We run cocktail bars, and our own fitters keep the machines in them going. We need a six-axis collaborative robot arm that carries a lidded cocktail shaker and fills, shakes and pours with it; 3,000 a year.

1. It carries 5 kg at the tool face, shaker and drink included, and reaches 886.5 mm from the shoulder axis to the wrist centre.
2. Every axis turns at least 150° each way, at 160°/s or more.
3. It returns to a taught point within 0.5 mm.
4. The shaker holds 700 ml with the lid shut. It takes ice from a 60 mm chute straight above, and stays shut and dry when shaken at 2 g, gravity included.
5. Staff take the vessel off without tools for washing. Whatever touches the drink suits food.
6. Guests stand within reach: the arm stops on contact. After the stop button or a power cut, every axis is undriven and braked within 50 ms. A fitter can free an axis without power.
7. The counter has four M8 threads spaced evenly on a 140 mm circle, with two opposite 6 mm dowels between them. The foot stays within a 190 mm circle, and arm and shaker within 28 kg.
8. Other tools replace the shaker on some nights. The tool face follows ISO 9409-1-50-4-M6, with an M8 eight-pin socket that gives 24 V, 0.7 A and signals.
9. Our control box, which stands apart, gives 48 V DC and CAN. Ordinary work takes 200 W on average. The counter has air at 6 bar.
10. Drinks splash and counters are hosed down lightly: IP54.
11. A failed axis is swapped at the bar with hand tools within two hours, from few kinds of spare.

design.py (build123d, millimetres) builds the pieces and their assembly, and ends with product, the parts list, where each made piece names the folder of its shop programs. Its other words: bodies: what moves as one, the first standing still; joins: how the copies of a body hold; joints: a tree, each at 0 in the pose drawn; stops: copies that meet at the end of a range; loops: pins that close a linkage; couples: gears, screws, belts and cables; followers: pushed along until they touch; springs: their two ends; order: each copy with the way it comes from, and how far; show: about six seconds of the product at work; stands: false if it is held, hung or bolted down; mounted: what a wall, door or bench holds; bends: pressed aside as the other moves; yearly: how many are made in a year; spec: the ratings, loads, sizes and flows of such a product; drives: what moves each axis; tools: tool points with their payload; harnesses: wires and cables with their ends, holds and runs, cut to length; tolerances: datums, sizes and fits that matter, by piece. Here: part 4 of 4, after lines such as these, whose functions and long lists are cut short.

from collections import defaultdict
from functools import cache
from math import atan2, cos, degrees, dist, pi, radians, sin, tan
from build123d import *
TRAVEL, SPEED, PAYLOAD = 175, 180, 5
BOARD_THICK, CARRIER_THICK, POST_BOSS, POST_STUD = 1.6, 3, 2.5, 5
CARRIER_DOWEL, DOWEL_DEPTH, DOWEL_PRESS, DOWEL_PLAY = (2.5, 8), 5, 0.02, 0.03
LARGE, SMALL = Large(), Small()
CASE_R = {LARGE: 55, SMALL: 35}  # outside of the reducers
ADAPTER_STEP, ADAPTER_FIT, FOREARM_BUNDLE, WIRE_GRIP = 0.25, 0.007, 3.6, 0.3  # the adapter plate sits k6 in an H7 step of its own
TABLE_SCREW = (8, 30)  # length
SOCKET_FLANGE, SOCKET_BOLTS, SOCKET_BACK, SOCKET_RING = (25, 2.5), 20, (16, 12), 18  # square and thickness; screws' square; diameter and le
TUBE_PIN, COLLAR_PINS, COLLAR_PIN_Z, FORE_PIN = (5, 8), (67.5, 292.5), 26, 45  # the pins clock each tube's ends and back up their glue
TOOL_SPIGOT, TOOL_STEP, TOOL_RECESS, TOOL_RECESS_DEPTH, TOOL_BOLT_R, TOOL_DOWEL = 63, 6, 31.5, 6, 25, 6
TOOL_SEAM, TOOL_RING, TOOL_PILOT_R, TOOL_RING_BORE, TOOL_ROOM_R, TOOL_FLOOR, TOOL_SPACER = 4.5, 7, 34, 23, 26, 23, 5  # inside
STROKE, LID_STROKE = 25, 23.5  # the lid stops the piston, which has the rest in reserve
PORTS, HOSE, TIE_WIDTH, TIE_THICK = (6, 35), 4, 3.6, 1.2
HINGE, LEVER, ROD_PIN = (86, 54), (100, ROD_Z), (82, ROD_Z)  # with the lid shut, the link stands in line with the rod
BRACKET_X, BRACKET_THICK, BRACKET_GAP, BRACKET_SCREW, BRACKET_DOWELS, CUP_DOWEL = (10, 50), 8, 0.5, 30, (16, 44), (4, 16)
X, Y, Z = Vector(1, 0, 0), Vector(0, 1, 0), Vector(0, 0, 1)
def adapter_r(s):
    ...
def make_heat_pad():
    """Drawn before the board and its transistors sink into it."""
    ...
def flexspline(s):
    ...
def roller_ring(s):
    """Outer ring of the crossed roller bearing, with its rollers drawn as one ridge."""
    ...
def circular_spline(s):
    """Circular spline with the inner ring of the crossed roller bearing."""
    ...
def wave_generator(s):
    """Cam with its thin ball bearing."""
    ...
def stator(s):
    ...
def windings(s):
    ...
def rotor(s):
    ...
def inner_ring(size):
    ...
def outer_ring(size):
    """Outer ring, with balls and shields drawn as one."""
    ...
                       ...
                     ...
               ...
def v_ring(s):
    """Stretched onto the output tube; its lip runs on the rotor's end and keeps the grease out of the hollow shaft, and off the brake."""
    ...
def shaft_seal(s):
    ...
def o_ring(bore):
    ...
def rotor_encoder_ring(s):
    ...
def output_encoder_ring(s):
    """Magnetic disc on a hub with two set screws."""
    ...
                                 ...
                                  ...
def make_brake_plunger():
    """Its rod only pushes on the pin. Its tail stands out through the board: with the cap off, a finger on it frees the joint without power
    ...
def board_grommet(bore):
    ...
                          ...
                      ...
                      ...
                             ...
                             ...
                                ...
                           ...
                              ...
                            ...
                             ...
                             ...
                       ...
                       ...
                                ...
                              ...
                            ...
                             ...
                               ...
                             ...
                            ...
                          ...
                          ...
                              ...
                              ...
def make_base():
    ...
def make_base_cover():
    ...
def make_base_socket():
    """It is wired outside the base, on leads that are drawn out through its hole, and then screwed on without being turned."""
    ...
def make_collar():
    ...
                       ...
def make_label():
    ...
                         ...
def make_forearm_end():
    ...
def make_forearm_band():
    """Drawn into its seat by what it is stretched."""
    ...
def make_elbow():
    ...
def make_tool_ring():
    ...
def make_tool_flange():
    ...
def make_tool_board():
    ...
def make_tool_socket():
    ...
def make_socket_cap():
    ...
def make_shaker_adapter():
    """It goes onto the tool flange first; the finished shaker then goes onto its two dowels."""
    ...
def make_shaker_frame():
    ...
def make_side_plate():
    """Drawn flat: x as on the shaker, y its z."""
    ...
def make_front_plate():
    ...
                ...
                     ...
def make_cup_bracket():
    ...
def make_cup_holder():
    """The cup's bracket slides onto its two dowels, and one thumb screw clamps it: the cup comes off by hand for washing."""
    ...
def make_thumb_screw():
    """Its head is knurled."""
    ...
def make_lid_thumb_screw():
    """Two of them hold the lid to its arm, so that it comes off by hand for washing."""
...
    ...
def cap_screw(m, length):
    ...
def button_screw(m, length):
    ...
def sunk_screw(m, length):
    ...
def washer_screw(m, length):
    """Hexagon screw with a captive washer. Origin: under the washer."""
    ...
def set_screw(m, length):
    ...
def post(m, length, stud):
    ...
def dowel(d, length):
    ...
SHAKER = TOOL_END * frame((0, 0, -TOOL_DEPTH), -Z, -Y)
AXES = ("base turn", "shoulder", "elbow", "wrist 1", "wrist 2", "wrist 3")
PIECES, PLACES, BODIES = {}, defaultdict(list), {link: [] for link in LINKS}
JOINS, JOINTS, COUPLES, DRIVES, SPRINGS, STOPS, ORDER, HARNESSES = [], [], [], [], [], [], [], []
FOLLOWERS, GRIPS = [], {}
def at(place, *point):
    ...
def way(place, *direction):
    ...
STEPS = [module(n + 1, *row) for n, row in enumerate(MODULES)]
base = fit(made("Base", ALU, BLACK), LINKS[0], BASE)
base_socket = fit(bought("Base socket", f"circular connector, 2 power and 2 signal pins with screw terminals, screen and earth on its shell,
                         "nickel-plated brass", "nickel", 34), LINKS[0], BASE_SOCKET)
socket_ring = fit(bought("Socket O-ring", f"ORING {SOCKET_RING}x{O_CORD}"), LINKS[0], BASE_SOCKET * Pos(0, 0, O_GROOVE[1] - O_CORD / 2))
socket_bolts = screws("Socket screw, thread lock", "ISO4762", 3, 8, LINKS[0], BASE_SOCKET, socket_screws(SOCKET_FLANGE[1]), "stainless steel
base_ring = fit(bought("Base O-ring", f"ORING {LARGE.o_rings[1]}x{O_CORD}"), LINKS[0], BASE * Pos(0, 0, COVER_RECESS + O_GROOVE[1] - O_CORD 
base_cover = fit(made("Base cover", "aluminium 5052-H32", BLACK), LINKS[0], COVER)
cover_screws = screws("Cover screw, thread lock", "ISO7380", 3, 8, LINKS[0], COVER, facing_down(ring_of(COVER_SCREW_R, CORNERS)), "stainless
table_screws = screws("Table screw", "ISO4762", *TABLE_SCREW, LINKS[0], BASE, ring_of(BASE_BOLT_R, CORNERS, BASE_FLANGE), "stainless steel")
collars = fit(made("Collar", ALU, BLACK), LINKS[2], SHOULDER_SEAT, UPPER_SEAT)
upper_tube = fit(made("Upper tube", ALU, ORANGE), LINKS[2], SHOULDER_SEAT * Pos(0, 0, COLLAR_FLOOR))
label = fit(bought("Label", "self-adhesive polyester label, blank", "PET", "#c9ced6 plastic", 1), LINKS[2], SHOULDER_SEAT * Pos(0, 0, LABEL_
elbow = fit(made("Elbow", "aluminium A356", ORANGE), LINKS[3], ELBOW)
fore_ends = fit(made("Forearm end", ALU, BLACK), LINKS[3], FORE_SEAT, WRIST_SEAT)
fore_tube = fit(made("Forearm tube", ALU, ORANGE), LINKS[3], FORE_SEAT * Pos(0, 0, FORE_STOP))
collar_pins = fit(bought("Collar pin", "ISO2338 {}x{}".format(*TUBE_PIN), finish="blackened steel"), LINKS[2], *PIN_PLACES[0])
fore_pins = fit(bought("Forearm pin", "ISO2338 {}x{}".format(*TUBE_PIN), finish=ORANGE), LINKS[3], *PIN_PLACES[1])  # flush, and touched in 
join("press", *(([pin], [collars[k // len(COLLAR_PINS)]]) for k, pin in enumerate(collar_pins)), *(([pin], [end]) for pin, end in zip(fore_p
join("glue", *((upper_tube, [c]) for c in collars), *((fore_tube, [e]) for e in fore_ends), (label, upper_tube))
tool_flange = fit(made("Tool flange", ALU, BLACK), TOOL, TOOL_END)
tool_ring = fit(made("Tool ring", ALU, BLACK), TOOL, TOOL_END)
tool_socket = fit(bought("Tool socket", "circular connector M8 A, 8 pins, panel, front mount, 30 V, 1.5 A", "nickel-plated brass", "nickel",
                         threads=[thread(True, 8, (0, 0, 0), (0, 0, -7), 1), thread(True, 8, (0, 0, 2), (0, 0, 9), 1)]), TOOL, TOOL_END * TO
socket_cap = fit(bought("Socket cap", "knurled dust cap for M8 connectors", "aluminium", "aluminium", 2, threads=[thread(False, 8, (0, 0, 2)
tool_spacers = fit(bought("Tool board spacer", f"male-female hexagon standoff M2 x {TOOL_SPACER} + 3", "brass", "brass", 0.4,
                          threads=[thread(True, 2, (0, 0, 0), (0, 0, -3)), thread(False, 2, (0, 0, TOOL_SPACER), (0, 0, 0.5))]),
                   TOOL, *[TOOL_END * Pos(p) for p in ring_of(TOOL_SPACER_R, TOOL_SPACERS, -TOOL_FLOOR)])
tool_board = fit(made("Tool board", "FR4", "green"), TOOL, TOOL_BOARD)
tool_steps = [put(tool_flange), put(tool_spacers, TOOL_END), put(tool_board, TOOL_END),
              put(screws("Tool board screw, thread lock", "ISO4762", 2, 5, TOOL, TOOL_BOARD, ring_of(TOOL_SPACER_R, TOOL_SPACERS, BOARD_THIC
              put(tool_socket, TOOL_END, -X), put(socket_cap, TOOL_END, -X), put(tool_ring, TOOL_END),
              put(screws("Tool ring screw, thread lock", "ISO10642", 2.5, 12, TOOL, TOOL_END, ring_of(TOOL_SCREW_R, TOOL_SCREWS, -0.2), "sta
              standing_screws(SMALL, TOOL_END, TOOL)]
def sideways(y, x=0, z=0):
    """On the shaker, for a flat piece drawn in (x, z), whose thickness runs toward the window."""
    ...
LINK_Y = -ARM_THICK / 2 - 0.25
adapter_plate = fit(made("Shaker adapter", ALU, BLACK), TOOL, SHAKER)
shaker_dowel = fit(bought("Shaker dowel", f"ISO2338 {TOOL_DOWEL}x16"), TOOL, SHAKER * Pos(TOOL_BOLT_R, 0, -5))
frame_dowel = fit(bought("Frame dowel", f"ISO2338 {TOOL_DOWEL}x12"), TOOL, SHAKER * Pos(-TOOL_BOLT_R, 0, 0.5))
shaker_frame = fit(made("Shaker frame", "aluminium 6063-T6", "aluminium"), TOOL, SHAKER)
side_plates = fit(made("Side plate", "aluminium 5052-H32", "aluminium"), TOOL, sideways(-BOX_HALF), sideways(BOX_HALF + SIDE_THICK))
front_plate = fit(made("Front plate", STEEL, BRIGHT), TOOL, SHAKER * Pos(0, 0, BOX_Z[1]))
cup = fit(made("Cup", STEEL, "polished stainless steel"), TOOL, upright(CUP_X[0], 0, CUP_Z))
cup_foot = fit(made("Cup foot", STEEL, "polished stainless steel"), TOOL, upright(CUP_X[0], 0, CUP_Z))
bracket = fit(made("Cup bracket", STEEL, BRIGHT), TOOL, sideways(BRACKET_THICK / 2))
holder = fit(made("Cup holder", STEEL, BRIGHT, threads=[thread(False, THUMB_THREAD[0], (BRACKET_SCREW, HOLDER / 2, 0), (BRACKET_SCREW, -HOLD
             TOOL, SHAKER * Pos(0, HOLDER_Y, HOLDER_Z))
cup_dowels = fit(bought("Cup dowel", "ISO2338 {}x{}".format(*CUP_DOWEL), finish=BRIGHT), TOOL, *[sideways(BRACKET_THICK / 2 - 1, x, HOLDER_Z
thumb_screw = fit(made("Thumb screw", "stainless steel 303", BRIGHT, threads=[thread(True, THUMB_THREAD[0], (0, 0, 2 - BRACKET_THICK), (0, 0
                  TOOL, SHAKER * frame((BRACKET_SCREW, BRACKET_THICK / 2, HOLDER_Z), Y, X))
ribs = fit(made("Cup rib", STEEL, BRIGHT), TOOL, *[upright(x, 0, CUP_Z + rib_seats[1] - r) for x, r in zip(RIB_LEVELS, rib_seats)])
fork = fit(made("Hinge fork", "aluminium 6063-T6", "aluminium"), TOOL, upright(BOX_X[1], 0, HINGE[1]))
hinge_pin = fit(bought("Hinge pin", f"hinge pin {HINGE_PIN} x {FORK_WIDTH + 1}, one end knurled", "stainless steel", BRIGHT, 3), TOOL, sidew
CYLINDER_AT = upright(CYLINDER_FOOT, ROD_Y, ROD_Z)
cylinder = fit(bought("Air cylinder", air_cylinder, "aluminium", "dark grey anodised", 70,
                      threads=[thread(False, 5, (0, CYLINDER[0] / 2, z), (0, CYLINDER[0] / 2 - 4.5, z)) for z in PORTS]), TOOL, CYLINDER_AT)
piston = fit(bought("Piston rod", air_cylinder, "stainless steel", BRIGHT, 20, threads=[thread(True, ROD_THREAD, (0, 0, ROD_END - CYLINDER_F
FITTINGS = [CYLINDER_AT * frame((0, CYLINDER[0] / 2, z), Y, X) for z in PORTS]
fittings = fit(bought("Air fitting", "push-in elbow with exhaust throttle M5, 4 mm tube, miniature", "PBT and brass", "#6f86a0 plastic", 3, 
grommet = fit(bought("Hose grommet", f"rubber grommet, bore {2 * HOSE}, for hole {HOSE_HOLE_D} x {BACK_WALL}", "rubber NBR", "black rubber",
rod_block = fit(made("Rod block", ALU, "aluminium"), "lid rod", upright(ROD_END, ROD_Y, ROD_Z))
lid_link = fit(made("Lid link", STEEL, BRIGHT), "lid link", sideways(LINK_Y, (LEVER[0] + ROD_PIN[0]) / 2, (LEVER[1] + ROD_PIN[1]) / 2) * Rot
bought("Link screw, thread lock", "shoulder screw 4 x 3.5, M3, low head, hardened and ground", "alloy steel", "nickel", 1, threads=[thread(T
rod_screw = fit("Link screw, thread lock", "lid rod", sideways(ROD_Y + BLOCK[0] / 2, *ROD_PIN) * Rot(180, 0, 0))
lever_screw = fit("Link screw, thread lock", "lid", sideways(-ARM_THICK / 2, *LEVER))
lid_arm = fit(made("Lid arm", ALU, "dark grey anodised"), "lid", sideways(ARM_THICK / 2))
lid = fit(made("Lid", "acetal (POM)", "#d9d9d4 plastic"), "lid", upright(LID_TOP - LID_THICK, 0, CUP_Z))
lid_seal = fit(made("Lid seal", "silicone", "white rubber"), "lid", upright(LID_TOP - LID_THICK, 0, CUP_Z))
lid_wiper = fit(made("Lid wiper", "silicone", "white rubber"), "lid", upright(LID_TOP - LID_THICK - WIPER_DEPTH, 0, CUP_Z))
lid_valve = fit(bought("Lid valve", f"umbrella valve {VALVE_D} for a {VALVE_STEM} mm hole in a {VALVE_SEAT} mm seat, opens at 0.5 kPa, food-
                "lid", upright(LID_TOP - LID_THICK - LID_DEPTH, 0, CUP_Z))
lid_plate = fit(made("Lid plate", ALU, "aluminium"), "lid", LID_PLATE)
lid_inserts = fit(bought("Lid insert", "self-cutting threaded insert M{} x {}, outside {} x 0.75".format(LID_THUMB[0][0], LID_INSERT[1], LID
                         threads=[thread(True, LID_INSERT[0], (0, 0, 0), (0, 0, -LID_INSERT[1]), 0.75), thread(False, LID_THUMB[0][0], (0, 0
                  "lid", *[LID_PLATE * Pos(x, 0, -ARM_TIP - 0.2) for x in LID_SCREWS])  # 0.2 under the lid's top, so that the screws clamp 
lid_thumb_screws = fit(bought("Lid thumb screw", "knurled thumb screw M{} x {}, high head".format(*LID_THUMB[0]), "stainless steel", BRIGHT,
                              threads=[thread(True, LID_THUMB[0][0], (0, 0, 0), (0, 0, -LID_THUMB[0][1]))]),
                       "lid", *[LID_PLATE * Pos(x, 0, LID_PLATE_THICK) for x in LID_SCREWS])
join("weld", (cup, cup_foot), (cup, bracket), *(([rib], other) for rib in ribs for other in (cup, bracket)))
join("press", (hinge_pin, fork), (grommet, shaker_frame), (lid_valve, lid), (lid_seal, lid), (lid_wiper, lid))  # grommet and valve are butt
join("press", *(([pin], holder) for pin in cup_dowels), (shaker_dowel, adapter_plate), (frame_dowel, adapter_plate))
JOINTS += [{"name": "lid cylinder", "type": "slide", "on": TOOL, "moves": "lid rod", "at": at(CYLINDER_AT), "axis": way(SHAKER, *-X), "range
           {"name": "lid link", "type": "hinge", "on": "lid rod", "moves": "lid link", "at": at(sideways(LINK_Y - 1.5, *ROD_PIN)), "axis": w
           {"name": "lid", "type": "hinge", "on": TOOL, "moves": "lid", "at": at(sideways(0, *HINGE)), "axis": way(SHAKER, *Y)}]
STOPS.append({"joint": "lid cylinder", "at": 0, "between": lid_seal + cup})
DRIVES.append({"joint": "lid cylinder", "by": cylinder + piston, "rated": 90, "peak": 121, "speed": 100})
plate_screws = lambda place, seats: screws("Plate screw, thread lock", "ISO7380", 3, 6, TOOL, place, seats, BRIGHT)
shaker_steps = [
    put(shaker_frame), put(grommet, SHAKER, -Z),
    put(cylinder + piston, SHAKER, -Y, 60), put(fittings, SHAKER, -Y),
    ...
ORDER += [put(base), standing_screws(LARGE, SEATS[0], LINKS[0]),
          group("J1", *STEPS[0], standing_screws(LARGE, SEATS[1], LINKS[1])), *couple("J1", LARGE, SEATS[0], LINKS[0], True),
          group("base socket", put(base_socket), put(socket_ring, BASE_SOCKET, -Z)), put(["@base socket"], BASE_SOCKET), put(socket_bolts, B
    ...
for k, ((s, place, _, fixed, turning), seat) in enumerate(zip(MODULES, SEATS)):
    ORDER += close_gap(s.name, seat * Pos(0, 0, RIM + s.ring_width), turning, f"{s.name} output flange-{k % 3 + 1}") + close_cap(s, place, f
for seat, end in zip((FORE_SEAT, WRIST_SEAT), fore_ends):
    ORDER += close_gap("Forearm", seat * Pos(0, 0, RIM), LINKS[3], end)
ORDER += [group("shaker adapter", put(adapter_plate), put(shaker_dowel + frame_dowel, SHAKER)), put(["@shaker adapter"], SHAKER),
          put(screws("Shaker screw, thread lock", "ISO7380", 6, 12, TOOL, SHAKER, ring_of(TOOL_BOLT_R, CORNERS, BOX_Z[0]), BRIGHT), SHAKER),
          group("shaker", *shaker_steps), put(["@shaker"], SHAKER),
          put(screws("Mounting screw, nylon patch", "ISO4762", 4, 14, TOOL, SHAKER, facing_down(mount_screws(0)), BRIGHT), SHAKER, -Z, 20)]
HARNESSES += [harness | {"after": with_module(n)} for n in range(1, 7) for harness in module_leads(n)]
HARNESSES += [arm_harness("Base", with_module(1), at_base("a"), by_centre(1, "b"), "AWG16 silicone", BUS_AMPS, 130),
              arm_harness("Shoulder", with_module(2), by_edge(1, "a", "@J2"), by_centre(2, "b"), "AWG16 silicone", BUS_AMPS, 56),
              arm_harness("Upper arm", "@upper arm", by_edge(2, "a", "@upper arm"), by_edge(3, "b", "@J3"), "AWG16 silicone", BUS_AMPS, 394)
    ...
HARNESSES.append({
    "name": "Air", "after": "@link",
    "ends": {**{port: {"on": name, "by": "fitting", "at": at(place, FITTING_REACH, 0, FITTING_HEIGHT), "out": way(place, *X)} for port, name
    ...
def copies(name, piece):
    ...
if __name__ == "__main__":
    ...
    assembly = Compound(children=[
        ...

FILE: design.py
        *copies("Brake plunger", make_brake_plunger()),  # Brake plunger
        *copies("Solenoid screw, thread lock", cap_screw(2, 5)),  # Solenoid screw, thread lock
        *copies("Large rotor encoder ring", rotor_encoder_ring(LARGE)),  # Large rotor encoder ring
        *copies("Large carrier", make_large_carrier()),  # Large carrier
        *copies("Carrier dowel", dowel(*CARRIER_DOWEL)),  # Carrier dowel
        *copies("Thermal pad", make_heat_pad()),  # Thermal pad
        *copies("Large tail bearing inner ring", inner_ring(LARGE.tail)),  # Large tail bearing inner ring
        *copies("Large tail bearing outer ring", outer_ring(LARGE.tail)),  # Large tail bearing outer ring
        *copies("Large output encoder ring", output_encoder_ring(LARGE)),  # Large output encoder ring
        *copies("Encoder set screw, thread lock", set_screw(2, 3)),  # Encoder set screw, thread lock
        *copies("Rotor encoder reader", make_rotor_encoder_reader()),  # Rotor encoder reader
        *copies("Output encoder reader", make_output_encoder_reader()),  # Output encoder reader
        *copies("Reader screw, thread lock", cap_screw(2, 5)),  # Reader screw, thread lock
        *copies("Large cap post", post(LARGE.post, LARGE.post_length, POST_STUD)),  # Large cap post
        *copies("Large drive board", make_large_drive_board()),  # Large drive board
        *copies("Board grommet 5", board_grommet(5)),  # Board grommet 5
        *copies("Board grommet 3", board_grommet(3)),  # Board grommet 3
        *copies("Board screw, thread lock", cap_screw(2.5, 6)),  # Board screw, thread lock
        *copies("Large carrier screw, thread lock", cap_screw(3, 12)),  # Large carrier screw, thread lock
        *copies("Small housing", make_small_housing()),  # Small housing
        *copies("Small motor stator", stator(SMALL)),  # Small motor stator
        *copies("Small motor windings", windings(SMALL)),  # Small motor windings
        *copies("Small motor rotor", rotor(SMALL)),  # Small motor rotor
        *copies("Small rotor shaft", make_small_rotor_shaft()),  # Small rotor shaft
        *copies("Small rotor bearing inner ring", inner_ring(SMALL.bearing)),  # Small rotor bearing inner ring
        *copies("Small rotor bearing outer ring", outer_ring(SMALL.bearing)),  # Small rotor bearing outer ring
        *copies("Small adapter plate", make_small_adapter_plate()),  # Small adapter plate
        *copies("Small shaft seal", shaft_seal(SMALL)),  # Small shaft seal
        *copies("Small bearing wave washer", bearing_washer(SMALL)),  # Small bearing wave washer
        *copies("Small adapter O-ring", o_ring(SMALL.o_rings[1])),  # Small adapter O-ring
        *copies("Small flexspline", flexspline(SMALL)),  # Small flexspline
        *copies("Small crossed roller bearing", roller_ring(SMALL)),  # Small crossed roller bearing
        *copies("Small circular spline", circular_spline(SMALL)),  # Small circular spline
        *copies("Small wave generator", wave_generator(SMALL)),  # Small wave generator
        *copies("Small reducer screw, thread lock", cap_screw(3, 25)),  # Small reducer screw, thread lock
        *copies("Small output flange", make_small_output_flange()),  # Small output flange
        *copies("Small flange O-ring", o_ring(SMALL.o_rings[0])),  # Small flange O-ring
        *copies("Small tube hub", make_small_tube_hub()),  # Small tube hub
        *copies("Small output tube", make_small_output_tube()),  # Small output tube
        *copies("Small wire bush", make_small_wire_bush()),  # Small wire bush
        *copies("Small V-ring", v_ring(SMALL)),  # Small V-ring
        *copies("Small flange screw, thread lock", cap_screw(3, 16)),  # Small flange screw, thread lock
        *copies("Small brake hub", make_small_brake_hub()),  # Small brake hub
        *copies("Small brake star", make_small_brake_star()),  # Small brake star
        *copies("Small brake wave washer", brake_washer(SMALL)),  # Small brake wave washer
        *copies("Small friction lining", lining(SMALL)),  # Small friction lining
        *copies("Small clutch plate", make_small_clutch_plate()),  # Small clutch plate
        *copies("Small clutch nut", make_small_clutch_nut()),  # Small clutch nut
        *copies("Small brake pin", make_small_brake_pin()),  # Small brake pin
        *copies("Small rotor encoder ring", rotor_encoder_ring(SMALL)),  # Small rotor encoder ring
        *copies("Small carrier", make_small_carrier()),  # Small carrier
        *copies("Small tail bearing inner ring", inner_ring(SMALL.tail)),  # Small tail bearing inner ring
        *copies("Small tail bearing outer ring", outer_ring(SMALL.tail)),  # Small tail bearing outer ring
        *copies("Small output encoder ring", output_encoder_ring(SMALL)),  # Small output encoder ring
        *copies("Small cap post", post(SMALL.post, SMALL.post_length, POST_STUD)),  # Small cap post
        *copies("Small drive board", make_small_drive_board()),  # Small drive board
        *copies("Small carrier screw, thread lock", button_screw(3, 20)),  # Small carrier screw, thread lock
        *copies("Base", make_base()),  # Base
        *copies("Base socket", make_base_socket()),  # Base socket
        *copies("Socket O-ring", o_ring(SOCKET_RING)),  # Socket O-ring
        *copies("Socket screw, thread lock", cap_screw(3, 8)),  # Socket screw, thread lock
        *copies("Base O-ring", o_ring(LARGE.o_rings[1])),  # Base O-ring
        *copies("Base cover", make_base_cover()),  # Base cover
        *copies("Cover screw, thread lock", button_screw(3, 8)),  # Cover screw, thread lock
        *copies("Table screw", cap_screw(*TABLE_SCREW)),  # Table screw
        *copies("Collar", make_collar()),  # Collar
        *copies("Upper tube", make_upper_tube()),  # Upper tube
        *copies("Collar pin", dowel(*TUBE_PIN)),  # Collar pin
        *copies("Label", make_label()),  # Label
        *copies("Elbow", make_elbow()),  # Elbow
        *copies("Forearm end", make_forearm_end()),  # Forearm end
        *copies("Forearm tube", make_forearm_tube()),  # Forearm tube
        *copies("Forearm pin", dowel(*TUBE_PIN)),  # Forearm pin
        *copies("Forearm band", make_forearm_band()),  # Forearm band
        *copies("Tool flange", make_tool_flange()),  # Tool flange
        *copies("Tool ring", make_tool_ring()),  # Tool ring
        *copies("Tool socket", make_tool_socket()),  # Tool socket
        *copies("Socket cap", make_socket_cap()),  # Socket cap
        *copies("Tool board spacer", post(2, TOOL_SPACER, 3)),  # Tool board spacer
        *copies("Tool board", make_tool_board()),  # Tool board
        *copies("Tool board screw, thread lock", cap_screw(2, 5)),  # Tool board screw, thread lock
        *copies("Tool ring screw, thread lock", sunk_screw(2.5, 12)),  # Tool ring screw, thread lock
        *copies("Small coupling screw, thread lock", washer_screw(3, 12)),  # Small coupling screw, thread lock
        *copies("Shaker adapter", make_shaker_adapter()),  # Shaker adapter
        *copies("Shaker dowel", dowel(6, 16)),  # Shaker dowel
        *copies("Frame dowel", dowel(TOOL_DOWEL, 12)),  # Frame dowel
        *copies("Shaker frame", make_shaker_frame()),  # Shaker frame
        *copies("Side plate", make_side_plate()),  # Side plate
        *copies("Front plate", make_front_plate()),  # Front plate
        *copies("Cup", make_cup()),  # Cup
        *copies("Cup foot", make_cup_foot()),  # Cup foot
        *copies("Cup bracket", make_cup_bracket()),  # Cup bracket
        *copies("Cup holder", make_cup_holder()),  # Cup holder
        *copies("Cup dowel", dowel(*CUP_DOWEL)),  # Cup dowel
        *copies("Thumb screw", make_thumb_screw()),  # Thumb screw
        *copies("Cup rib", make_cup_rib()),  # Cup rib
        *copies("Hinge fork", make_hinge_fork()),  # Hinge fork
        *copies("Hinge pin", make_hinge_pin()),  # Hinge pin
        *copies("Air cylinder", make_air_cylinder()),  # Air cylinder
        *copies("Piston rod", make_piston_rod()),  # Piston rod
        *copies("Air fitting", make_air_fitting()),  # Air fitting
        *copies("Hose grommet", make_hose_grommet()),  # Hose grommet
        *copies("Rod block", make_rod_block()),  # Rod block
        *copies("Lid link", make_lid_link()),  # Lid link
        *copies("Link screw, thread lock", make_link_screw()),  # Link screw, thread lock
        *copies("Lid arm", make_lid_arm()),  # Lid arm
        *copies("Lid", make_lid()),  # Lid
        *copies("Lid seal", make_lid_seal()),  # Lid seal
        *copies("Lid wiper", make_lid_wiper()),  # Lid wiper
        *copies("Lid valve", make_lid_valve()),  # Lid valve
        *copies("Lid plate", make_lid_plate()),  # Lid plate
        *copies("Shaker screw, thread lock", button_screw(6, 12)),  # Shaker screw, thread lock
        *copies("Mounting screw, nylon patch", cap_screw(4, 14)),  # Mounting screw, nylon patch
        *copies("Cylinder screw, thread lock", cap_screw(3, 45)),  # Cylinder screw, thread lock
        *copies("Fork screw, thread lock", cap_screw(3, 12)),  # Fork screw, thread lock
        *copies("Holder screw, thread lock", cap_screw(4, 8)),  # Holder screw, thread lock
        *copies("Front screw, thread lock", button_screw(3, 8)),  # Front screw, thread lock
        *copies("Lid insert", make_lid_insert()),  # Lid insert
        *copies("Lid thumb screw", make_lid_thumb_screw()),  # Lid thumb screw
        *copies("Plate screw, thread lock", button_screw(3, 6)),  # Plate screw, thread lock
        *copies("Large coupling screw, thread lock", washer_screw(5, 14)),  # Large coupling screw, thread lock
        *copies("Locating screw, thread lock", cap_screw(3, 6)),  # Locating screw, thread lock
        *copies("Collar screw, thread lock", cap_screw(5, 16)),  # Collar screw, thread lock
        *copies("Large slide ring", make_large_slide_ring()),  # Large slide ring
        *copies("Large band", make_large_band()),  # Large band
        *copies("Large cap gasket", make_large_cap_gasket()),  # Large cap gasket
        *copies("Large cap", make_large_cap()),  # Large cap
        *copies("Large cap screw, nylon patch", cap_screw(4, 10)),  # Large cap screw, nylon patch
        *copies("Small slide ring", make_small_slide_ring()),  # Small slide ring
        *copies("Small band", make_small_band()),  # Small band
        *copies("Small cap gasket", make_small_cap_gasket()),  # Small cap gasket
        *copies("Small cap", make_small_cap()),  # Small cap
        *copies("Small cap screw, nylon patch", cap_screw(3, 8)),  # Small cap screw, nylon patch
        *copies("Wrist hose tie", make_wrist_hose_tie()),  # Wrist hose tie
        *copies("Forearm hose tie", make_forearm_hose_tie()),  # Forearm hose tie
        *copies("Upper hose tie", make_upper_hose_tie()),  # Upper hose tie
    ])

product = {
    "name": "Six-axis collaborative robot arm, 5 kg, with cocktail shaker",
    "yearly": 3000,
    "pieces": PIECES, "bodies": BODIES, "joins": JOINS, "couples": COUPLES, "springs": SPRINGS, "stops": STOPS, "drives": DRIVES, "order": ORDER,
    "joints": sorted(JOINTS, key=lambda joint: joint["name"] not in AXES),
    "loops": [{"between": ["lid link", "lid"], "at": at(sideways(LINK_Y - 1.5, *LEVER)), "axis": way(SHAKER, *Y)}],
    "followers": FOLLOWERS, "bends": [lid_wiper + cup], "harnesses": HARNESSES,
    "tolerances": {f"{s.name} {piece}": {"features": [{"at": [r, 0, s.hat + 1.3], "size": band}]}
                   for s in (LARGE, SMALL) for piece, r, band in (("housing", CASE_R[s] - ADAPTER_STEP, "H7"), ("adapter plate", adapter_r(s), "js6"))},
    "tools": [{"on": tool_flange[0], "at": at(SHAKER), "payload_kg": PAYLOAD}],
    "stands": False, "mounted": base + table_screws,  # the screws go into the table; its two dowels are left out
    "show": [{"move": {"base turn": 40, "shoulder": 22, "elbow": -35, "wrist 1": 13, "wrist 2": -30, "lid cylinder": LID_STROKE}, "seconds": 1.3},
             {"move": {"lid cylinder": 0}, "seconds": 0.4},
             *({"move": {"elbow": -35 + 8 * k, "wrist 1": 13 + 18 * k, "wrist 3": 20 * k}, "seconds": 0.4} for k in (1, -1, 1, -1)),
             {"move": {"base turn": -35, "shoulder": 52, "elbow": -22, "wrist 1": -30, "wrist 2": 25, "wrist 3": 0}, "seconds": 1.3},
             {"move": {"lid cylinder": LID_STROKE, "wrist 3": 110}, "seconds": 1},
             {"move": {**dict.fromkeys(AXES, 0), "lid cylinder": 0}, "seconds": 1.4}],
    "spec": {"grams": 25400, "volts": 48, "watts": 200, "ip": 54, "mates": [[tool_flange[0], "PCD 50"]],
             "flows": [{"of": "air", "bar": 6, "in": at(FITTINGS[0], FITTING_REACH - 1, 0, FITTING_HEIGHT), "out": at(CYLINDER_AT, 0, 0, PORTS[0] + 5), "open": {"lid cylinder": 0}, "bore": 1}]},
}
